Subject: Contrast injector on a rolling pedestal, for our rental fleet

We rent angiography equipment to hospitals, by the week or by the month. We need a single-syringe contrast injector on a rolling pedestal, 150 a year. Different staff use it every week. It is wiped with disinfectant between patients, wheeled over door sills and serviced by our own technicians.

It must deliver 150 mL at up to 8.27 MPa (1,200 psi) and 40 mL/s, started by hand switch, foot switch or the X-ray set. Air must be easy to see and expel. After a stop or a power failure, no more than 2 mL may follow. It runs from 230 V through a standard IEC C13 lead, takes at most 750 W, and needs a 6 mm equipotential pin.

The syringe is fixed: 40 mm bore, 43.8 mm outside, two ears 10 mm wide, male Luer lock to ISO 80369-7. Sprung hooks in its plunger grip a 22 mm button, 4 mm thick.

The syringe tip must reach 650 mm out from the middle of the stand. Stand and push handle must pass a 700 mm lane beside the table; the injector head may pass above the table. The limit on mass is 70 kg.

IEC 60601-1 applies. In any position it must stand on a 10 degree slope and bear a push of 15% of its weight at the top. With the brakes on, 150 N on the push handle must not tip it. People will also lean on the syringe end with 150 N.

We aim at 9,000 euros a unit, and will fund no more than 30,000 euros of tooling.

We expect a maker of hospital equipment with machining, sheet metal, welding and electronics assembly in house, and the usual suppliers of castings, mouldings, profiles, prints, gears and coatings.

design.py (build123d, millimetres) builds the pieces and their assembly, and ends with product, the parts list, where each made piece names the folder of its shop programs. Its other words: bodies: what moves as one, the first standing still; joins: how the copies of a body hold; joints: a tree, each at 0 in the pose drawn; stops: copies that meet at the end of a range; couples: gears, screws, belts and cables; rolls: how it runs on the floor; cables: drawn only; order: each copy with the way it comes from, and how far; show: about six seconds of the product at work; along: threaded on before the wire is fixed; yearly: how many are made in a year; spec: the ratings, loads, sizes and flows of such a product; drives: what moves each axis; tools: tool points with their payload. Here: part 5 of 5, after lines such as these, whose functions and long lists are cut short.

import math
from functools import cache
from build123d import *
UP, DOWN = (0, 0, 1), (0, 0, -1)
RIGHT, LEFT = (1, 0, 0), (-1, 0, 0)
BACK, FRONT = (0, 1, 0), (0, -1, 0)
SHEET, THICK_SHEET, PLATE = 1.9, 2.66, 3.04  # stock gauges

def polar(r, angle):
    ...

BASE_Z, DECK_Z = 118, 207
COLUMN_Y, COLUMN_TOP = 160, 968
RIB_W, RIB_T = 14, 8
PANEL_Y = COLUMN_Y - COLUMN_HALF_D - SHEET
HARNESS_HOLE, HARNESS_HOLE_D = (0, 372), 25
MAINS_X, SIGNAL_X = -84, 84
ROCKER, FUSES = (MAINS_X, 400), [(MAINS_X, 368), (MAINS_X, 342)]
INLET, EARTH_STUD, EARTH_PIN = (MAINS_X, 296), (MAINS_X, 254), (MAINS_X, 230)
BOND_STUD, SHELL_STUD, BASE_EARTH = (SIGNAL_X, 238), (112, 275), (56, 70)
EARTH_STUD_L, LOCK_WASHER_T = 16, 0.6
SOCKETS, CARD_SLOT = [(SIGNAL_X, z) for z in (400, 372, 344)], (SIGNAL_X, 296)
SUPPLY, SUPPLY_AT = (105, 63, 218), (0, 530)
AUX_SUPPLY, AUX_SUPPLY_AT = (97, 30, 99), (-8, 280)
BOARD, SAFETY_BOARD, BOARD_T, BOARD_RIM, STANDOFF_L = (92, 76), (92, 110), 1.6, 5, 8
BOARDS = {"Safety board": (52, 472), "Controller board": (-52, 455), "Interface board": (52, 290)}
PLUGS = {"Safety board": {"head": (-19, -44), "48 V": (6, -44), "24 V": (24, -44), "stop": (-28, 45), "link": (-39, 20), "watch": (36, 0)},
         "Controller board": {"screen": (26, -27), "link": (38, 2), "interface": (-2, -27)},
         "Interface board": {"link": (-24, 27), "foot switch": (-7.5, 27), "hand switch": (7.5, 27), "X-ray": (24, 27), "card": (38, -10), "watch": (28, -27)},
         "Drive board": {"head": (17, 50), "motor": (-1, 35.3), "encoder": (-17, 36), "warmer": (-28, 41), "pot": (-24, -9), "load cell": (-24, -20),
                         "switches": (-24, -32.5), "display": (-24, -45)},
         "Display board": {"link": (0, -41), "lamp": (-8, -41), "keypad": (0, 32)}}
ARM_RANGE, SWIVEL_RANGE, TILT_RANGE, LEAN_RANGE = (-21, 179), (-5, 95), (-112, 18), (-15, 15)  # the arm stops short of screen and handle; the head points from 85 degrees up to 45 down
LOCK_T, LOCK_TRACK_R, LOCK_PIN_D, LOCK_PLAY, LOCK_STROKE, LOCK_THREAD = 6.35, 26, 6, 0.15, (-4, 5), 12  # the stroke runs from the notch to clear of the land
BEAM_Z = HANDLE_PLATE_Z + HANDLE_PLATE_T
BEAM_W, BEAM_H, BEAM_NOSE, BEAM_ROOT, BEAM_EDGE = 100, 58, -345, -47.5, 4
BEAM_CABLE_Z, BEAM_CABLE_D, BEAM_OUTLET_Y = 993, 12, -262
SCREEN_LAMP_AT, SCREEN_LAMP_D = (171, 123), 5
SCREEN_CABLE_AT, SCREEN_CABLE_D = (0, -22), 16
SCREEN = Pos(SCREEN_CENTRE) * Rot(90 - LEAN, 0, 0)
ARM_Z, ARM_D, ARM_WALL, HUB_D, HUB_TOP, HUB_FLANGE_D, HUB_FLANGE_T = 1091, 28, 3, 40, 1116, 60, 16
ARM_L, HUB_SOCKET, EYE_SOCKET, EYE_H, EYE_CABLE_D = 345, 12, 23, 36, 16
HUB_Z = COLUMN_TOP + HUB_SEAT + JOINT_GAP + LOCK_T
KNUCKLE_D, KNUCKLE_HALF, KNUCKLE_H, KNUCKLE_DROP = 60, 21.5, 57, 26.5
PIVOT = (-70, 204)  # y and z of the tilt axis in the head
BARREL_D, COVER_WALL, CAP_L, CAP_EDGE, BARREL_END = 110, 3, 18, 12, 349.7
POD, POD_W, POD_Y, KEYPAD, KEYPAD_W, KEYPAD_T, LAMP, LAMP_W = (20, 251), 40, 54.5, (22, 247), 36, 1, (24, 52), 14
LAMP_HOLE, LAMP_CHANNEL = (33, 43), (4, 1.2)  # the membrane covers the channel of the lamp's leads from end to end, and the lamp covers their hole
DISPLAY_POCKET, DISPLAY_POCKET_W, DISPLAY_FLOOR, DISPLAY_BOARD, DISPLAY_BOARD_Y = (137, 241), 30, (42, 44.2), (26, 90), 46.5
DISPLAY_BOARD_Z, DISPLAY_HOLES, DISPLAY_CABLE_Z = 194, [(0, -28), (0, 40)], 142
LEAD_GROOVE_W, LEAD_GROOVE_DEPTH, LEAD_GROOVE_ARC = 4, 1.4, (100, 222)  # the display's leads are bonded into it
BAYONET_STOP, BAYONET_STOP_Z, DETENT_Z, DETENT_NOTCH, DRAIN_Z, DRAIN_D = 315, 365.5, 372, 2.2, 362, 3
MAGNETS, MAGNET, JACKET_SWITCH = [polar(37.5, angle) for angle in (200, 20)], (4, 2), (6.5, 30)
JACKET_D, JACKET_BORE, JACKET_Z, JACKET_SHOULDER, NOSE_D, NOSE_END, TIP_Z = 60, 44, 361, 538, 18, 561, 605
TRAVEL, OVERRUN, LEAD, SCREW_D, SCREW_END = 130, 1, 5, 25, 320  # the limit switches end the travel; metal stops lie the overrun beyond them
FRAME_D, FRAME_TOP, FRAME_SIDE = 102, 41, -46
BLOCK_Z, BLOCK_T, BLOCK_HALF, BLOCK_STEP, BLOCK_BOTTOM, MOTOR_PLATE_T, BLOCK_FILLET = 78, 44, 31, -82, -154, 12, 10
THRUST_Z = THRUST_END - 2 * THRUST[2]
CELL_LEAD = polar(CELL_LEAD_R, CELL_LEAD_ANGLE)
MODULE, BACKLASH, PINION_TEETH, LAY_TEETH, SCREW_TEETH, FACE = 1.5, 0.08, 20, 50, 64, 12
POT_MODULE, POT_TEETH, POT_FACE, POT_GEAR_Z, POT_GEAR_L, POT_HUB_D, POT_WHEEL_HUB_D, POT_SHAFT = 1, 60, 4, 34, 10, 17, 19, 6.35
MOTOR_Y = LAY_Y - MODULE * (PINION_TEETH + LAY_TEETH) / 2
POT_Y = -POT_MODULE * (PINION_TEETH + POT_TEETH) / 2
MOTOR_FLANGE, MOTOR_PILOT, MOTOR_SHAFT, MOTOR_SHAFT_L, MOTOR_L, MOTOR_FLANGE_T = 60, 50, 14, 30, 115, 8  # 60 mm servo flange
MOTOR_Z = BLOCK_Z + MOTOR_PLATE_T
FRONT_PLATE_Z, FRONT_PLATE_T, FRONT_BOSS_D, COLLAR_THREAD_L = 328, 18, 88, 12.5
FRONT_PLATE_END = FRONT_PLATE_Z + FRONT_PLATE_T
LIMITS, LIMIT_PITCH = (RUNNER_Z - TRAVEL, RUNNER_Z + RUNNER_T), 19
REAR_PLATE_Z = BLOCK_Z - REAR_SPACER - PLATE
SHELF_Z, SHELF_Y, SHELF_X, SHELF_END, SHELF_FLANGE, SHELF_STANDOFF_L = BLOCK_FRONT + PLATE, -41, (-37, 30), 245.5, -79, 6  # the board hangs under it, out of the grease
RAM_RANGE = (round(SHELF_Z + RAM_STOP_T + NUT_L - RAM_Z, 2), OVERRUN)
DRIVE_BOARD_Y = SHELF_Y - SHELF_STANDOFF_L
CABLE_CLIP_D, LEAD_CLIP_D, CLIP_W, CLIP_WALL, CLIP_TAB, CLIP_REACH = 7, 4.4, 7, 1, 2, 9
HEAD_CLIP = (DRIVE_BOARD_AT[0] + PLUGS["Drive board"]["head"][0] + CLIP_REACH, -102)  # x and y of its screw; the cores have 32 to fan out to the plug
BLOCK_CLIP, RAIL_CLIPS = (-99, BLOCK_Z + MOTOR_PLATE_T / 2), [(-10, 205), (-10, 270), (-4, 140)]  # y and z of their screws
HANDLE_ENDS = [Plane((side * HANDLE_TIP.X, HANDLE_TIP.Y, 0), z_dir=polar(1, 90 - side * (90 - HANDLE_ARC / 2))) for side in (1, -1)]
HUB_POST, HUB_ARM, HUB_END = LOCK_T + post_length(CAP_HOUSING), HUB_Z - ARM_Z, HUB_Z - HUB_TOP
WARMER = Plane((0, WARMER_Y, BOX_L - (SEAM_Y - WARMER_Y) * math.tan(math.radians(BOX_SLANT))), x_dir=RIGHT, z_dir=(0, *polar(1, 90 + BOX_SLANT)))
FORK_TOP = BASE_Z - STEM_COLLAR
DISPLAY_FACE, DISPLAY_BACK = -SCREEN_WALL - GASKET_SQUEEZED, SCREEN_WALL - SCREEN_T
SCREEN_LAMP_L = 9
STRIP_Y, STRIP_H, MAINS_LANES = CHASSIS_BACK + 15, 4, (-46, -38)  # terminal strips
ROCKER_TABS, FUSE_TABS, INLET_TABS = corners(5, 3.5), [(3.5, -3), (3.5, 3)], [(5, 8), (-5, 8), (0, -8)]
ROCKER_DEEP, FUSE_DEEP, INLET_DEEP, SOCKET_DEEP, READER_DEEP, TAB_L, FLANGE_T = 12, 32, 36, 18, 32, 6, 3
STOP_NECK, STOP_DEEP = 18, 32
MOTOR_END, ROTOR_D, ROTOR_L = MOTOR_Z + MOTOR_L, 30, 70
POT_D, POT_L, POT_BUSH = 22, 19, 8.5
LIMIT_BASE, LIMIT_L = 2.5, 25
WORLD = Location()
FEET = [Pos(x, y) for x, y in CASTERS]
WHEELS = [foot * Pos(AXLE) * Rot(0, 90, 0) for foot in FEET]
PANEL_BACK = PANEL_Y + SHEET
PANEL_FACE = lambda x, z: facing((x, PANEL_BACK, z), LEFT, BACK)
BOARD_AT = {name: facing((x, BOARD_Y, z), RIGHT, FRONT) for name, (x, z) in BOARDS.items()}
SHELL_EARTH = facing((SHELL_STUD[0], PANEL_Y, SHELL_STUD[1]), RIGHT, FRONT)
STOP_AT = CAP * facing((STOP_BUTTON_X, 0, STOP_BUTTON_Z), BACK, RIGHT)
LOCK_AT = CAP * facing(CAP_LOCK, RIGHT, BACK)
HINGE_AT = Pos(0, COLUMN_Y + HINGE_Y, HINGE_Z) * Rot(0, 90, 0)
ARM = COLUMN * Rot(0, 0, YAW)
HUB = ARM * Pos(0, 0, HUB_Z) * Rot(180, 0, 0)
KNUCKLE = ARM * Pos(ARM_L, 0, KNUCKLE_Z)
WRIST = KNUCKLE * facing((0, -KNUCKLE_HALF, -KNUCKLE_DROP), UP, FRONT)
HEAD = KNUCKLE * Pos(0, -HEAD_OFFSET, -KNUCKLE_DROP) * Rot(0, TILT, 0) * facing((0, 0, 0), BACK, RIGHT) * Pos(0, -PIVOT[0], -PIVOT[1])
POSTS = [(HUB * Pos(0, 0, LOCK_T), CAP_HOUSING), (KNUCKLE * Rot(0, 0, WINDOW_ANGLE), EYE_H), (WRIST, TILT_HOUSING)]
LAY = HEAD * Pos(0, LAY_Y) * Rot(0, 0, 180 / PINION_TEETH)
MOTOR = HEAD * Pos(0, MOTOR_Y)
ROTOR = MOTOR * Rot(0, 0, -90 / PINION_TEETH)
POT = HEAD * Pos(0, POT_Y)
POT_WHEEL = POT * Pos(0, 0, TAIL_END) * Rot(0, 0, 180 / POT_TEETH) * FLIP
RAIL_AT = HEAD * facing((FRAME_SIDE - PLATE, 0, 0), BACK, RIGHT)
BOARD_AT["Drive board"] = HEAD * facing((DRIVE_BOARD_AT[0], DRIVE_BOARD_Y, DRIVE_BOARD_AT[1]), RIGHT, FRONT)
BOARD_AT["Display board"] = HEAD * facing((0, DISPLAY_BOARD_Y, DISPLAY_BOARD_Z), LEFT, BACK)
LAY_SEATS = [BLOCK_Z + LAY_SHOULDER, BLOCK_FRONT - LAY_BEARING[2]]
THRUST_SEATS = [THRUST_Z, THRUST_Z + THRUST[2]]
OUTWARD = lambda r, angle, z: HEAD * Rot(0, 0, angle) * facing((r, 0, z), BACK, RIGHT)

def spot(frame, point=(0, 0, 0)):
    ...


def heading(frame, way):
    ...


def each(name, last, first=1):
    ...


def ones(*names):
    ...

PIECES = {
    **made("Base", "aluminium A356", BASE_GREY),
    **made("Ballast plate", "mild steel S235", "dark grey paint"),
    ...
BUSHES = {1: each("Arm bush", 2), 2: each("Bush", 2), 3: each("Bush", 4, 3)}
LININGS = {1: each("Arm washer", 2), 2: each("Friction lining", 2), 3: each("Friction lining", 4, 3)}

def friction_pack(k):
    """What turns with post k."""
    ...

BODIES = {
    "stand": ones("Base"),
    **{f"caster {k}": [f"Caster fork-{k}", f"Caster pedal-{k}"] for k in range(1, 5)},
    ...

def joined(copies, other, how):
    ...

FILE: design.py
# The caster stems, the arm lock, the detent, the jacket's set screws and every screw and nut of the drive are set with medium threadlocker; gears and ball screw are greased.
JOINS = [
    *joined(each("Column dowel", 4), "Column", "press"),
    *joined(each("Flange nut", 4) + each("Earth stud", 2), "Rear panel", "press"), *joined(ones("Mains switch"), "Rear panel", "snap"),
    *joined(ones("Grommet"), "Rear panel", "press"), *joined(ones("Screen grommet") + each("Beam plug", 4), "Beam", "press"), ["Screen grommet-2", "Screen bracket-1", "press"], *joined(ones("Edge guard"), "Chassis", "press"),
    *joined(each("Chassis nut", 4) + each("Chassis standoff", 12), "Chassis", "press"), *joined(each("Shell nut", 6) + ones("Shell stud"), "Cabinet shell", "press"), *joined(each("Tray insert", 4), "Tray", "press"),
    *joined(BUSHES[1], "Column cap", "press"), *joined(BUSHES[2], "Arm eye", "press"), *joined(BUSHES[3], "Tilt bracket", "press"),
    *[[f"Post circlip-{k}", post, "snap"] for k, post in enumerate(ones("Arm hub", "Knuckle", "Tilt post"), 1)],
    *joined(ones("Arm dowel"), "Arm hub", "press"), *joined(ones("Arm dowel"), "Lock disc", "press"), *joined(ones("Swivel dowel", "Tilt dowel"), "Knuckle", "press"), *joined(ones("Hinge dowel"), "Beam", "press"),
    *joined(ones("Arm hub", "Arm collar", "Arm eye"), "Arm tube", "weld"), *joined(ones("Arm collar", "Lock disc"), "Arm hub", "weld"), *joined(ones("Handle plate") + each("Handle cap", 2), "Handle", "weld"),
    *joined(each("Screen boss", 4) + ones("Screen gasket", "Lamp lens", "Screen lamp"), "Screen bezel", "glue"), *[[f"Screen insert-{k}", f"Screen boss-{k}", "press"] for k in range(1, 5)],
    ["Swivel cap-1", "Locknut-2", "snap"], *joined(each("Runner sleeve", 2), "Runner", "press"),
    *joined(each("Bracket dowel", 2), "Bearing block", "press"),
    *joined(each("Layshaft bearing inner ring", 2) + ones("Layshaft key", "Lay wheel"), "Layshaft", "press"), *joined(ones("Layshaft clip"), "Layshaft", "snap"),
    *joined(ones("Screw key", "Knob pin"), "Ball screw", "press"), *joined(ones("Screw clip"), "Ball screw", "snap"), *joined(ones("Motor key"), "Motor rotor", "press"),
    *joined(ones("Ram bush"), "Front plate", "press"), *joined(ones("Jacket switch"), "Front plate", "glue"), *joined(ones("Ram pin"), "Ram", "press"),
    *joined(each("Shelf standoff", 5), "Board shelf", "press"), *joined(ones("Keypad"), "Barrel cover", "glue"), *joined(ones("Armed lamp"), "Keypad", "glue"),
    *joined(ones("Box gasket"), "Lower box", "glue"), *joined(ones("Pad gasket"), "Tilt bracket", "glue"), *joined(ones("Ram wiper", "Bayonet stop"), "Front collar", "press"),
    *joined(each("Jacket magnet", 2), "Jacket ring", "glue"), *joined(ones("Nose retainer"), "Pressure jacket", "glue"), *joined(ones("Plunger core"), "Ram end plate", "snap"),
]


def hinge(name, on, frame, axis=UP, moves=None, **more):
    return {"name": name, "type": "hinge", "on": on, "moves": moves or name, "at": spot(frame), "axis": heading(frame, axis), **more}


JOINTS = [
    hinge("arm swivel", "stand", HUB, DOWN, "arm", range=list(ARM_RANGE), holds_by=[LININGS[1][1], BUSHES[1][1]], after={"arm lock": LOCK_STROKE[1]}),
    {"name": "arm lock", "type": "slide", "on": "stand", "moves": "lock pin", "at": spot(LOCK_AT), "axis": heading(LOCK_AT, UP), "range": [0, LOCK_STROKE[1]], "holds_by": "hand"},
    hinge("head swivel", "arm", KNUCKLE, UP, "knuckle", range=list(SWIVEL_RANGE), holds_by=[LININGS[2][1], BUSHES[2][1]]),
    hinge("head tilt", "knuckle", WRIST, DOWN, "head", range=list(TILT_RANGE), holds_by=[LININGS[3][1], BUSHES[3][1]]),
    {"name": "ram", "type": "slide", "on": "head", "moves": "ram", "at": spot(HEAD, (0, 0, FRONT_PLATE_END)), "axis": heading(HEAD, UP), "range": list(RAM_RANGE)},
    hinge("screw", "head", HEAD * Pos(0, 0, THRUST_SEATS[1])), hinge("layshaft", "head", LAY * Pos(0, 0, LAY_SEATS[1])),
    hinge("rotor", "head", MOTOR * Pos(0, 0, MOTOR_Z)), hinge("sensor", "head", POT * Pos(0, 0, REAR_PLATE_Z)),
    hinge("screen tilt", "stand", HINGE_AT, DOWN, "screen", range=list(LEAN_RANGE), holds_by=["Hinge lining-1", "Screen bracket-1"]),
    *[hinge(f"caster {k}", "stand", foot * Pos(0, 0, FORK_TOP)) for k, foot in enumerate(FEET, 1)],
    *[hinge(f"wheel {k}", f"caster {k}", axle) for k, axle in enumerate(WHEELS, 1)],
]
STOPS = [{"joint": joint, "at": end, "between": pair} for joint, ends, pair in (
    ("arm swivel", ARM_RANGE, ["Arm dowel-1", "Column cap-1"]), ("head swivel", SWIVEL_RANGE, ["Swivel dowel-1", "Arm eye-1"]),
    ("head tilt", TILT_RANGE, ["Tilt dowel-1", "Tilt bracket-1"]), ("screen tilt", LEAN_RANGE, ["Hinge dowel-1", "Screen bracket-1"]),
    ("ram", RAM_RANGE[:1], ["Ball nut-1", "Ram stop-1"]), ("ram", RAM_RANGE[1:], ["Ram-1", "Front plate-1"]),
    ("arm lock", [0], ["Arm lock pin-1", "Lock disc-1"]), ("arm lock", LOCK_STROKE[1:], ["Arm lock pin-1", "Arm lock-1"])) for end in ends]
COUPLES = [
    {"follows": "screw", "drive": "ram", "ratio": -360 / LEAD, "between": ["Ball screw-1", "Ball nut-1"], "unit": True},
    {"follows": "layshaft", "drive": "screw", "ratio": -SCREW_TEETH / PINION_TEETH, "between": ["Layshaft-1", "Screw wheel-1"]},
    {"follows": "rotor", "drive": "layshaft", "ratio": -LAY_TEETH / PINION_TEETH, "between": ["Motor pinion-1", "Lay wheel-1"]},
    {"follows": "sensor", "drive": "screw", "ratio": -PINION_TEETH / POT_TEETH, "between": ["Sensor wheel-1", "Sensor pinion-1"]},
]


# ---------------------------------------------------------------- order of assembly
def put(copies, way, travel, frame=WORLD, **more):
    return {"put": [f"{copies}-1"] if isinstance(copies, str) else copies, "from": heading(frame, way), "travel": travel, **more}


def group(name, first, *steps):
    return {"group": name, "steps": [{"put": [f"{first}-1"] if isinstance(first, str) else first}, *steps]}


def bushes(k):
    post = POSTS[k - 1][0]
    return [put(BUSHES[k][:1], DOWN, 30, post), put(BUSHES[k][1:], UP, 60, post)]


def tighten(k):
    return [put([copy], UP, 60, POSTS[k - 1][0]) for copy in friction_pack(k)[1:]]


def bearing(name, k):
    return [f"{name} bearing outer ring-{k}", f"{name} bearing inner ring-{k}"]


ORDER = [
    {"put": ones("Base")},
    group("column", "Column", put(each("Column dowel", 2), DOWN, 15), put(each("Column dowel", 4, 3), UP, 15)), put(["@column"], UP, 20), put(each("Column bolt", 4), DOWN, 115),
    put(["Ballast plate-2"], DOWN, 80), put("Ballast plate", DOWN, 80), put(each("Ballast bolt", 2), DOWN, 100), put(each("Plinth spacer", 4), DOWN, 70), put("Plinth", DOWN, 100), put(each("Plinth screw", 4), DOWN, 15),
    *[put([f"Caster stem-{k}", *BODIES[f"caster {k}"], *BODIES[f"wheel {k}"]], DOWN, 25) for k in range(1, 5)],
    group("rear panel", "Rear panel", put(each("Flange nut", 4), FRONT, 5),
          put(ones("Mains switch", "Mains inlet", "Card reader", "Equipotential pin", "Hand switch socket", "Foot switch socket", "Signal socket") + each("Earth stud", 2) + each("Fuse holder", 2), BACK, 50),
          put(each("Flange screw", 4), BACK, 25), put(each("Panel nut", 5) + ones("Equipotential pin nut"), FRONT, 45),
          *[put(each(name, last, last - 1), FRONT, 45) for last in (2, 4) for name in ("Earth stud washer", "Earth stud nut")]),

    put(["@rear panel"], FRONT, 80), put(each("Panel screw", 3), FRONT, 50), put("Grommet", FRONT, 50), put("Base earth washer", UP, 15), put("Base earth screw", UP, 15),
    group("chassis", "Chassis", put(each("Chassis nut", 4) + ones("Edge guard"), FRONT, 150), put(each("Chassis standoff", 12), BACK, 12), put(ones("Motor supply", "Logic supply"), BACK, 20), put(each("Supply screw", 6), FRONT, 150),
          put(each("Chassis spacer", 4), BACK, 80), put(ones(*BOARDS), FRONT, 150), put(each("Board screw", 12), FRONT, 150)),
    put(["@chassis"], FRONT, 300), put(each("Chassis screw", 4), UP, 20), put(each("Spacer screw", 4), BACK, 30),
    put(["Ballast plate-3"], FRONT, 120), put(each("Deck ballast bolt", 2), UP, 60),
    group("tray", "Tray", put(each("Tray insert", 4), DOWN, 10)), put(["@tray"], FRONT, 260), put(each("Tray screw", 4), DOWN, 20),
    group("shell", "Cabinet shell", put(each("Shell nut", 6), FRONT, 20), put("Shell stud", BACK, 15), put("Shell stud washer", FRONT, 20), put("Shell stud nut", FRONT, 20)),
    put(["@shell"], FRONT, 420), put(each("Shell screw", 6), BACK, 30),
    group("arm", "Arm tube", put("Arm hub", LEFT, 20, ARM), put("Arm collar", RIGHT, ARM_L, ARM), put("Arm eye", RIGHT, 20, ARM), put("Lock disc", DOWN, 70), *bushes(2),
          put("Arm dowel", DOWN, 30), put(LININGS[1][:1], DOWN, 70)),
    group("cap", "Column cap", *bushes(1), put("Top plate", UP, 10), put(each("Top plate screw", 2), UP, 15), put(ones("Stop switch", "Stop button"), RIGHT, 40),
          {"put": ones("Stop switch nut"), "path": [[-26.5, 0, 0], [0, 0, -45]]}, put(["@arm"], UP, 80), *tighten(1), put(ones("Arm lock", "Arm lock pin"), BACK, 40)),
    put(["@cap"], UP, 20), put(each("Cap bolt", 4), UP, 100),
    put("Beam", FRONT, 30), put("Screen grommet", UP, 15), put(each("Beam screw", 4), FRONT, 310), put(each("Beam plug", 4), FRONT, 10),
    group("handle", "Handle", put("Handle plate", BACK, 30), *[put([f"Handle cap-{k}"], UP, 20, end.location) for k, end in enumerate(HANDLE_ENDS, 1)]),
    put(["@handle"], DOWN, 40), put(each("Handle screw", 4), DOWN, 30),
    *[group(f"boss {k}", [f"Screen boss-{k}"], put([f"Screen insert-{k}"], DOWN, 10, SCREEN)) for k in range(1, 5)],
    group("screen", "Screen bezel", *[put([f"@boss {k}"], DOWN, 30, SCREEN) for k in range(1, 5)], put(ones("Screen gasket", "Screen lamp"), DOWN, 50, SCREEN), put("Lamp lens", UP, 15, SCREEN),
          put("Touch display", DOWN, 50, SCREEN),
          put("Screen back", DOWN, 30, SCREEN), put(each("Screen screw", 4), DOWN, 15, SCREEN), put("Screen bracket", DOWN, 20, SCREEN), put(each("VESA screw", 4) + ["Screen grommet-2"], DOWN, 90, SCREEN)),
    put(["@screen"], UP, 80), put(each("Hinge lining", 2), DOWN, 60), put("Hinge bolt", LEFT, 130), put(ones("Hinge spring", "Hinge dowel"), RIGHT, 20), put("Hinge nut", RIGHT, 20),
    group("layshaft", "Layshaft", put("Layshaft key", RIGHT, 15, LAY), put("Lay wheel", UP, 70, HEAD)),
    group("runner", "Runner", put(each("Runner sleeve", 2), DOWN, 15, HEAD)),
    group("ram", ones("Ball screw", "Ball nut"), put("Ram", UP, 20, HEAD), put(each("Ball nut screw", 4), DOWN, 60, HEAD), put(["@runner"], DOWN, 310, HEAD), put(each("Runner screw", 2), DOWN, 60, HEAD),
          put("Ram end plate", UP, 20, HEAD), put("Ram pin", FRONT, 40, HEAD)),
    group("front plate", "Front plate", put("Ram bush", DOWN, 30, HEAD), put("Jacket switch", DOWN, 35, HEAD)),
    group("collar", "Front collar", put("Ram wiper", UP, 25, HEAD), put("Bayonet stop", UP, 20, OUTWARD(0, BAYONET_STOP, 0))),
    group("motor", ones("Motor stator", "Motor rotor"), put("Motor key", RIGHT, 35, ROTOR), put("Motor pinion", DOWN, 35, HEAD), put("Pinion set screw", BACK, 25, ROTOR)),
    group("rear plate", "Rear plate", put(ones("Potentiometer", "Potentiometer shaft"), DOWN, 25, HEAD), put("Potentiometer nut", UP, 20, HEAD), put("Sensor wheel", UP, 15, HEAD),
          put("Sensor wheel screw", RIGHT, 40, POT_WHEEL)),
    group("rail", "Sensor rail", put(each("Limit switch", 2) + each("Lead clip", 3), UP, 10, RAIL_AT), put(each("Limit switch screw", 4) + each("Clip screw", 3), UP, 15, RAIL_AT)),
    group("shelf", "Board shelf", put(each("Shelf standoff", 5), BACK, 12, HEAD), put("Drive board", FRONT, 40, HEAD), put(each("Drive board screw", 5), FRONT, 40, HEAD)),
    group("tilt bracket", "Tilt bracket", *bushes(3), put("Pad gasket", BACK, 10, HEAD)),
    group("wrist", "Knuckle", put("Tilt post", DOWN, 105, WRIST), put("Tilt post screw", DOWN, 25), put("Swivel dowel", UP, 60), put("Tilt dowel", UP, 50, WRIST), put(LININGS[2][:1], UP, 70),
          put(LININGS[3][:1], UP, 60, WRIST), put(["@tilt bracket"], UP, 60, WRIST), *tighten(3)),
    group("barrel", "Barrel cover", put("Display board", BACK, 15, HEAD), put(each("Display board screw", 2), BACK, 15, HEAD), put("Keypad", BACK, 10, HEAD), put("Armed lamp", BACK, 10, HEAD)),
    group("lower box", "Lower box", put("Warmer socket", UP, 25, HEAD * WARMER.location), put("Warmer socket nut", DOWN, 20, HEAD * WARMER.location), put("Box gasket", BACK, 70, HEAD)),
    group("head", "Bearing block", put("Load cell", UP, 45, HEAD), *[put(bearing("Thrust", k), UP, 45, HEAD) for k in (1, 2)],
          put(["@layshaft"], DOWN, 55, HEAD), put(bearing("Layshaft", 1), UP, 48, HEAD), put("Bearing spacer", UP, 45, HEAD), put(bearing("Layshaft", 2), UP, 45, HEAD),
          put("Layshaft clip", LEFT, 60, LAY), put("Bearing spring", UP, 10, HEAD), put("Bearing retainer", UP, 10, HEAD), put(each("Retainer screw", 2), UP, 15, HEAD),
          put("Ram stop", UP, 10, HEAD), put(each("Ram stop screw", 2), UP, 25, HEAD), put(["@shelf"], UP, 20, HEAD), put(each("Shelf screw", 2), UP, 105, HEAD),
          put(["@ram"], UP, 230, HEAD), put("Screw spacer", DOWN, 100, HEAD), put("Bearing nut", DOWN, 100, HEAD), put(each("Tie rod", 4), UP, 230, HEAD), put(["@front plate"], UP, 200, HEAD), put(each("Tie rod nut", 4), UP, 25, HEAD),
          put("Screw key", RIGHT, 55, HEAD), put("Screw wheel", DOWN, 70, HEAD), put("Screw clip", LEFT, 65, HEAD),
          {"put": ["@motor"], "path": [heading(HEAD, (0, 0, MOTOR_SHAFT_L + 4)), heading(HEAD, (0, -80, 0))]}, put(each("Motor screw", 4), UP, 130, HEAD),
          put("Sensor pinion", DOWN, 50, HEAD), put("Sensor pinion screw", BACK, 50, HEAD), put("Knob pin", RIGHT, 60, HEAD), put(each("Rear plate spacer", 3), DOWN, 85, HEAD),
          put(["@rear plate"], DOWN, 50, HEAD), put(each("Rear plate screw", 3), DOWN, 35, HEAD), put(["@rail"], LEFT, 20, HEAD), put(each("Rail screw", 2), LEFT, 15, HEAD),
          put(["Cable clip-2"], LEFT, 15, HEAD), put(["Clip screw-4"], LEFT, 15, HEAD),
          put(each("Bracket dowel", 2), RIGHT, 30, HEAD), put(["@wrist"], RIGHT, 30, HEAD), put(each("Bracket screw", 4), RIGHT, 40, HEAD),
          put(["@barrel"], UP, 510, HEAD), put("Barrel screw", FRONT, 15, HEAD), put("Rear cap", DOWN, 30, HEAD), put(each("Rear cap screw", 3), DOWN, 35, HEAD),
          put("Hand knob", DOWN, 25, HEAD), put("Knob screw", DOWN, 25, HEAD), put("Collar O-ring", UP, 175, HEAD), put(["@collar"], UP, 175, HEAD), put(each("Collar screw", 4), UP, 40, HEAD)),
    put(["@head"], DOWN, 70), *tighten(2), put("Swivel cap", UP, 30),
    # the head cable is threaded, plugged in and clipped while the lower box is still off
    put("Cable clip", FRONT, 30, HEAD), put("Head cable screw", UP, 15, HEAD), put("Head cable nut", DOWN, 10, HEAD),
    {"put": ["@lower box"], "path": [heading(HEAD, (0, -125, 0)), heading(HEAD, (0, 0, 650))]}, put(each("Box screw", 2), FRONT, 15, HEAD), put(["Box screw-3"], RIGHT, 15, HEAD),
    group("jacket ring", "Jacket ring", put(each("Jacket magnet", 2), DOWN, 10, HEAD)),
    group("jacket", "Pressure jacket", put("Nose retainer", DOWN, 210, HEAD), put(["@jacket ring"], UP, 210, HEAD), put("Jacket set screw", RIGHT, 15, HEAD), put(["Jacket set screw-2"], LEFT, 15, HEAD),
          put(ones("Syringe barrel", "Plunger core", "Plunger cover"), DOWN, 250, HEAD)),
    put(["@jacket"], UP, 165, HEAD, turn={"at": spot(HEAD), "axis": heading(HEAD, UP), "angle": 90}),
    put("Bayonet detent", RIGHT, 20, HEAD),
]


# ---------------------------------------------------------------- cables
def run(body, frame, d, *points):
    """Straight stretches between the points, joined by bends of a little over three diameters."""
    points = [Vector(p) for p in points]
    ways = [(b - a).normalized() for a, b in zip(points, points[1:])]
    marks, radius = [(points[0], ways[0])], 3.2 * d
    for corner, before, after in zip(points[1:], ways, ways[1:]):
        half = math.radians(before.get_angle(after)) / 2
        reach, rise = radius * math.tan(half), radius / math.cos(half) - radius
        marks += [(corner - before * reach, before), (corner + (after - before).normalized() * rise, (before + after).normalized()), (corner + after * reach, after)]
    marks.append((points[-1], ways[-1]))
    return [[body, spot(frame, p), heading(frame, way)] for p, way in marks]


def cable(d, colour, *points, body="stand", frame=WORLD):
    return {"d": d, "finish": f"{colour} rubber", "through": run(body, frame, d, *points)}


def plug(board, name, high=0, frame=WORLD):
    """The point above a board's connector."""
    return Vector(spot(frame.inverse() * BOARD_AT[board], (*PLUGS[board][name], BOARD_T + high)))


def down_to(board, name, high, frame=WORLD):
    return [plug(board, name, high, frame), plug(board, name, 0, frame)]


def tab(unit, offset, deep):
    return Vector(spot(PANEL_FACE(*unit), (*offset, -deep - TAB_L)))


def level(point, y):
    return Vector(point.X, y, point.Z)


def loop(d, colour, start, end, y):
    return cable(d, colour, start, level(start, y), level(end, y), end)


def through_window(d, colour, start, y, x, z, board, name, high):
    """From behind the chassis, through its window, to a connector."""
    top = plug(board, name, high)
    return cable(d, colour, start, level(start, y), (x, y, z), (x, top.Y, z), top, plug(board, name))


def harness(d, offset, board, name, high):
    """From a connector through the window and the grommet, to just inside the column's front."""
    x, z = HARNESS_HOLE[0] + offset[0], HARNESS_HOLE[1] + offset[1]
    return [*down_to(board, name, high)[::-1], (x, plug(board, name, high).Y, z), (x, PANEL_BACK + RIB_T + 6, z)]


def in_head(d, colour, *points):
    return cable(d, colour, *points, body="head", frame=HEAD)


def drive_plug(name, high=0):
    return plug("Drive board", name, high, HEAD)


WIRE, HEAD_CABLE, SCREEN_CABLE = 2.4, 7, 6
LIVE, NEUTRAL, EARTH = "brown", "blue", "green"
SUPPLY_STRIP, AUX_STRIP = SUPPLY_AT[1] - SUPPLY[2] / 2 - STRIP_H, AUX_SUPPLY_AT[1] + AUX_SUPPLY[2] / 2 + STRIP_H
STUD_NUT = Vector(MAINS_X, PANEL_Y - 5, EARTH_STUD[1])
BOND_NUT, SHELL_LOOP_Y = Vector(BOND_STUD[0], STUD_NUT.Y, BOND_STUD[1]), -40
STOP_TAGS = Vector(spot(STOP_AT, (0, -7.5, 5 - STOP_DEEP)))  # under the contact block, clear of the arm's nut
OUTLET, SCREEN_SOCKET = Vector(0, COLUMN_Y + BEAM_OUTLET_Y, BEAM_CABLE_Z), Vector(*SCREEN_CABLE_AT, DISPLAY_BACK + 6)
RAIL_LANE, CELL_LANE_Z = (FRAME_SIDE + CLIP_WALL + LEAD_CLIP_D / 2, RAIL_CLIPS[0][0] - CLIP_REACH), RAIL_CLIPS[2][1] - CLIP_REACH  # through the clips on the sensor rail
POT_LANE = (-BLOCK_HALF - CLIP_WALL - CABLE_CLIP_D / 2, BLOCK_CLIP[0] - CLIP_REACH)  # through the clip on the block
WALL_LANE, GROOVE_LANE = (-40.3, -31), BARREL_D / 2 - COVER_WALL + LEAD_GROOVE_DEPTH / 2  # past the shelf; in the cover's groove
LAMP_LANE, LAMP_PLUG = POD_Y - LAMP_CHANNEL[1] / 2, plug("Display board", "lamp", 1.6, HEAD)  # the plug is entered from the side
HEAD_LANE = Vector(HEAD_CLIP[0] - CLIP_REACH, DRIVE_BOARD_Y - BOARD_T, SHELF_END - SHEET - CLIP_WALL - CABLE_CLIP_D / 2)
SERVICE_LOOP = [(10, *PIVOT), (-33, PIVOT[0], 213), (-33, -131, 222), level(HEAD_LANE, -131), HEAD_LANE]


def past_shelf(name, shift, high, x=WALL_LANE[0]):
    """Down the side wall and round the edge of the drive board to a connector."""
    top = drive_plug(name, high) + (0, 0, shift)
    return [(x, WALL_LANE[1], top.Z), (x, top.Y, top.Z), top, drive_plug(name) + (0, 0, shift)]


def switch_lead(shift, *points):
    way = past_shelf("switches", shift, 15)
    return in_head(2, "grey", *points, (*points[-1][:2], way[0][2]), *way)


def mains_side(side, colour, fuse, inlet_y, fuse_y, supply_y):
    """One pole from the inlet through its fuse and the switch to the supplies."""
    out = tab(ROCKER, (5 * side, 3.5), ROCKER_DEEP)
    terminal = (-SUPPLY[0] / 2, supply_y, SUPPLY_STRIP + 11)
    return [loop(WIRE, colour, tab(INLET, (5 * side, 8), INLET_DEEP), tab(fuse, (3.5 * side, -3), FUSE_DEEP), inlet_y),
            loop(WIRE, colour, tab(fuse, (3.5 * side, 3), FUSE_DEEP), tab(ROCKER, (5 * side, -3.5), ROCKER_DEEP), fuse_y),
            cable(WIRE, colour, out, level(out, supply_y), (out.X, *terminal[1:]), terminal)]


# Rails: mains 230 V 4 A: inlet, two fuses, two-pole switch, both supplies; earth to its own stud, the pin and both supplies, and from a second stud to the shell and the base.
# 48 V 12.5 A (motor supply): safety board (fuse, precharge, relay for 60 V 25 A DC), head cable, drive board, three-phase bridge, motor cable, motor (12.5 A rms rated). A chopper holds it under 55 V.
#   A fused converter on the drive board makes the warmer socket's 24 V 1 A from it.
# 24 V 3 A (logic supply): safety board; by the link cables to controller and interface board; by the screen cable to the display and its lamp; by the head cable to the drive board,
#   which gives 5 V to encoder, load cell, limit switches and jacket switch, and 3.3 V to display board, keypad and lamp.
# Stop: one contact of the button lies in the enable line, the other, behind a 0.5 A fuse, in the coil circuit of the relay that feeds the bridge; the monitor opens both too. The screen stays alive.
# The bridge runs only while enable line, drive processor and both comparators (11.4 kN, 25 A at the crest) agree. The monitor has the potentiometer to itself, and sees limit switches and comparators on cores of their own.
# There is no holding brake. Whenever the bridge is off or power fails, a relay on the drive board drops and closes the windings through resistors: the ram stops within 1 mL,
#   and the syringe's pressure eases it back, overdamped, without drawing.
# Hand switch, foot switch and X-ray lead reach optocouplers and a relay on the interface board, and the card reader its serial port. Both switches plug in and aren't drawn
# Each switch has a changeover contact. The ram starts only when one side closes and the other opens, and the monitor sees the opening side on the watch cable.
# No plug fits the socket of another job: each has its own series, pole count or key.
# The motor supply has its own fan.
# The head cable is 14 loose high-flex cores in a braid that earths the head's frame, inside a PTFE sleeve. They twist along the column, the arm and a loop in the head, which a clip holds
#   before the plug; the plug's pins latch in after threading. Drawn as one round cable
CABLES = [
    *mains_side(1, LIVE, FUSES[1], 52, 54, 76), *mains_side(-1, NEUTRAL, FUSES[0], 46, 54, 66),
    loop(WIRE, EARTH, tab(INLET, INLET_TABS[2], INLET_DEEP), level(STUD_NUT, PANEL_BACK - EARTH_STUD_L), 50),
    cable(WIRE, EARTH, STUD_NUT - (0, 0, 3.5), (MAINS_X, STUD_NUT.Y, EARTH_PIN[1] + 5)),
    cable(WIRE, EARTH, STUD_NUT + (3.5, 0, 0), STUD_NUT + (18, 0, 0), (MAINS_X + 18, STRIP_Y, STUD_NUT.Z), (AUX_SUPPLY_AT[0] - AUX_SUPPLY[0] / 2, STRIP_Y, STUD_NUT.Z)),
    *[cable(WIRE, colour, (x, STRIP_Y, SUPPLY_STRIP), (x, STRIP_Y, AUX_STRIP)) for x, colour in zip(MAINS_LANES, (LIVE, NEUTRAL))],
    cable(WIRE, EARTH, STUD_NUT - (3.5, 0, 0), STUD_NUT - (17, 0, 0), (MAINS_X - 17, 56, STUD_NUT.Z), (MAINS_X - 17, 56, SUPPLY_STRIP + 11), (-SUPPLY[0] / 2, 56, SUPPLY_STRIP + 11)),
    cable(WIRE, EARTH, BOND_NUT - (3.5, 0, 0), (BASE_EARTH[0], BOND_NUT.Y, BOND_NUT.Z), (BASE_EARTH[0], BOND_NUT.Y, DECK_Z + WIRE / 2), (BASE_EARTH[0], BASE_EARTH[1] + 4, DECK_Z + WIRE / 2)),
    cable(WIRE, EARTH, BOND_NUT + (3.5, 0, 0), (SHELL_STUD[0], BOND_NUT.Y, BOND_NUT.Z), *[(SHELL_STUD[0], SHELL_LOOP_Y, z) for z in (BOND_NUT.Z, SHELL_STUD[1])],
          spot(SHELL_EARTH, (0, 0, 10))),  # its loop lets the shell be drawn forward far enough to undo it
    cable(6, "red", (48, STRIP_Y + 5, SUPPLY_STRIP), (48, STRIP_Y + 5, 380), (48, plug("Safety board", "48 V", 38).Y, 380), *down_to("Safety board", "48 V", 38)),
    cable(4, "orange", (30, STRIP_Y, AUX_STRIP), (30, STRIP_Y, 361), (30, plug("Safety board", "24 V", 52).Y, 361), *down_to("Safety board", "24 V", 52)),
    cable(3, "grey", *down_to("Safety board", "link", 24)[::-1], *down_to("Controller board", "link", 24)),
    cable(3, "grey", *down_to("Interface board", "watch", 44)[::-1], *down_to("Safety board", "watch", 44)),
    cable(3, "grey", *down_to("Controller board", "interface", 62)[::-1], *down_to("Interface board", "link", 62)),
    *[through_window(3, "grey", Vector(SIGNAL_X, PANEL_BACK - SOCKET_DEEP, z), y, x, 361, "Interface board", name, 24)
      for (_, z), (name, x, y) in zip(SOCKETS, (("hand switch", 58, 62), ("foot switch", 42, 70), ("X-ray", 66, 66)))],
    through_window(3, "grey", Vector(SIGNAL_X, PANEL_BACK - READER_DEEP, CARD_SLOT[1]), 56, 71, 378, "Interface board", "card", 36),
    cable(4, "yellow", *harness(4, (0, 5.5), "Safety board", "stop", 50), (STOP_TAGS.X, COLUMN_Y, HARNESS_HOLE[1] + 5.5), STOP_TAGS),
    {"d": SCREEN_CABLE, "finish": "black rubber", "through": [
        *run("stand", WORLD, SCREEN_CABLE, *harness(SCREEN_CABLE, (-4.5, -2.5), "Controller board", "screen", 38)[:-1], (-4.5, COLUMN_Y - 14, HARNESS_HOLE[1] - 2.5),
             (0, COLUMN_Y - 33, BEAM_CABLE_Z), OUTLET, OUTLET + (0, 0, BEAM_Z + BEAM_H - BEAM_CABLE_Z)),
        *run("screen", SCREEN, SCREEN_CABLE, SCREEN_SOCKET - (0, 0, 14), SCREEN_SOCKET)]},
    {"d": HEAD_CABLE, "finish": "black rubber", "through": [
        *run("stand", WORLD, HEAD_CABLE, *harness(HEAD_CABLE, (4.5, -2.5), "Safety board", "head", 38)[:-1], (4.5, COLUMN_Y, HARNESS_HOLE[1] - 2.5), (0, COLUMN_Y, COLUMN_TOP - 100)),
        *run("arm", ARM, HEAD_CABLE, (0, 0, HUB_Z - HUB_POST), (0, 0, ARM_Z), (ARM_L, 0, ARM_Z), (ARM_L, 0, ARM_Z - 22.5))[:-1],
        *run("knuckle", KNUCKLE, HEAD_CABLE, (0, 0, -2), (0, 0, -KNUCKLE_DROP), (0, -KNUCKLE_HALF - 8, -KNUCKLE_DROP))[1:],
        *run("head", HEAD, HEAD_CABLE, (BLOCK_HALF - 4, *PIVOT), *SERVICE_LOOP)]},
    *[cable(0.8, colour, (SCREEN_LAMP_AT[0] + k, SCREEN_LAMP_AT[1], -SCREEN_LAMP_L), (SCREEN_LAMP_AT[0] + k, SCREEN_LAMP_AT[1], -28), (125 + k, 60 - k, -28), (110, 60 - k, -28), body="screen", frame=SCREEN)
      for k, colour in ((-1, "red"), (1, "black"))],
    *[in_head(d, "black", (drive_plug(name).X, MOTOR_Y + 10, MOTOR_END), level(drive_plug(name), MOTOR_Y + 10), drive_plug(name)) for name, d in (("motor", 5), ("encoder", 3))],
    in_head(2, "grey", spot(WARMER.location, (0, 0, 4 - SOCKET_DEEP)), spot(WARMER.location, (0, 0, -SOCKET_DEEP - 7)), *down_to("Drive board", "warmer", 18, HEAD)),
    *[in_head(1.3, colour, (0, POT_Y - POT_D / 2, 16 + k), (0, POT_LANE[1] + k, 16 + k), (POT_LANE[0], POT_LANE[1] + k, 16 + k),
              *[(POT_LANE[0], y, drive_plug("pot").Z - k) for y in (POT_LANE[1] + k, -80)], *[p - (0, 0, k) for p in down_to("Drive board", "pot", 17, HEAD)])
      for k, colour in ((-2, "red"), (0, "white"), (2, "black"))],
    in_head(2, "grey", (*CELL_LEAD, THRUST_Z - 1), *[(x, y, CELL_LANE_Z) for x, y in (CELL_LEAD, (RAIL_LANE[0], CELL_LEAD[1]), RAIL_LANE, WALL_LANE, (WALL_LANE[0], drive_plug("load cell", 19.5).Y))],
            *past_shelf("load cell", 0, 19.5)[1:]),
    switch_lead(2.5, (RAIL_LANE[0] - 1.1, -LIMIT_L / 2, LIMITS[1]), (RAIL_LANE[0] - 1.1, RAIL_LANE[1], LIMITS[1])),
    switch_lead(0, (*MAGNETS[0], FRONT_PLATE_Z), (*MAGNETS[0], FRONT_PLATE_Z - 5), (RAIL_LANE[0] + 1.1, RAIL_LANE[1], FRONT_PLATE_Z - 17)),
    switch_lead(-2.5, (FRAME_SIDE + LIMIT_BASE / 2, 1.5 - LIMIT_L / 2, LIMITS[0] - 3.2)),
    *[in_head(1, colour, plug("Display board", "link", 1.6, HEAD) + (-k, 0, 0), (-k, DISPLAY_BOARD_Y + BOARD_T + 1.6, DISPLAY_CABLE_Z + k),
              *[(*polar(GROOVE_LANE, angle), DISPLAY_CABLE_Z + k) for angle in range(110, 211, 10)], (WALL_LANE[0] - 1, WALL_LANE[1] - 1.3, DISPLAY_CABLE_Z + k),
              *past_shelf("display", k, 12, WALL_LANE[0] - 1)[1:]) for k, colour in ((-0.8, "red"), (0.8, "grey"))],  # supply pair, data pair
    in_head(0.3, "orange", *down_to("Display board", "keypad", POD_Y - DISPLAY_BOARD_Y - BOARD_T, HEAD)),
    *[in_head(0.8, colour, (k, POD_Y + KEYPAD_T, LAMP_HOLE[0] + 1), (k, LAMP_LANE, LAMP_HOLE[1] - 2), (k, LAMP_LANE, DISPLAY_POCKET[0] + 2), LAMP_PLUG + (k, 0, -8), LAMP_PLUG + (k, 0, 0))
      for k, colour in ((-0.5, "red"), (0.5, "black"))],
]

THRUST_N, RAM_SPEED = 11000, 32  # 1.27 N m x 8 on a 5 mm lead at 86%, 17.7 A at the crest; 3070 rpm
product = {
    "name": "Pedestal contrast injector for angiography",
    "yearly": 150,
    "pieces": PIECES,
    "bodies": BODIES,
    "joins": JOINS,
    "joints": JOINTS,
    "stops": STOPS,
    "couples": COUPLES,
    "rolls": {"along": [0, 1, 0], "wheels": [[f"wheel {k}", *each("Caster tyre", 2 * k, 2 * k - 1)] for k in range(1, 5)]},
    "drives": [{"joint": "ram", "by": ["Motor stator-1", "Motor rotor-1"], "rated": THRUST_N, "peak": 13700, "speed": RAM_SPEED, "brake": False}],  # peak: the drive's limit of 22 A at the crest; against a syringe the pressure trip acts first
    "tools": [{"on": "Syringe barrel-1", "at": spot(HEAD, (0, 0, TIP_Z)), "payload_kg": 0.5}],
    "cables": CABLES,
    "order": ORDER,
    "show": [{"move": {"head tilt": -105, "screen tilt": 8}, "seconds": 1.2}, {"move": {"ram": -119}, "seconds": 1.4, "steady": True},
             {"move": {"head tilt": 0, "head swivel": 40, "arm swivel": -18}, "seconds": 1.3}, {"move": {"ram": 0}, "seconds": 1.6, "steady": True},
             {"move": {"head swivel": 0, "arm swivel": 0, "screen tilt": 0}, "seconds": 0.8}],
    "spec": {"grams": 60000,
             "volts": 230, "watts": 750,
             "flows": [{"of": "water", "bar": 82.7, "in": spot(HEAD, (0, 0, NOSE_END - 5)), "out": spot(HEAD, (0, 0, TIP_Z - 2)), "bore": 2}],
             "mates": [["Screen bracket-1", "VESA 75"]],
             "loads": [{"on": "Handle-1", "newtons": 150, "way": [0, 1, 0]}, {"on": "Tray-1", "newtons": 30, "way": [0, 0, -1]},
                       {"on": "Nose retainer-1", "newtons": 150, "way": [0, 0, -1]}, {"joint": "ram", "newtons": 10400}]},
}
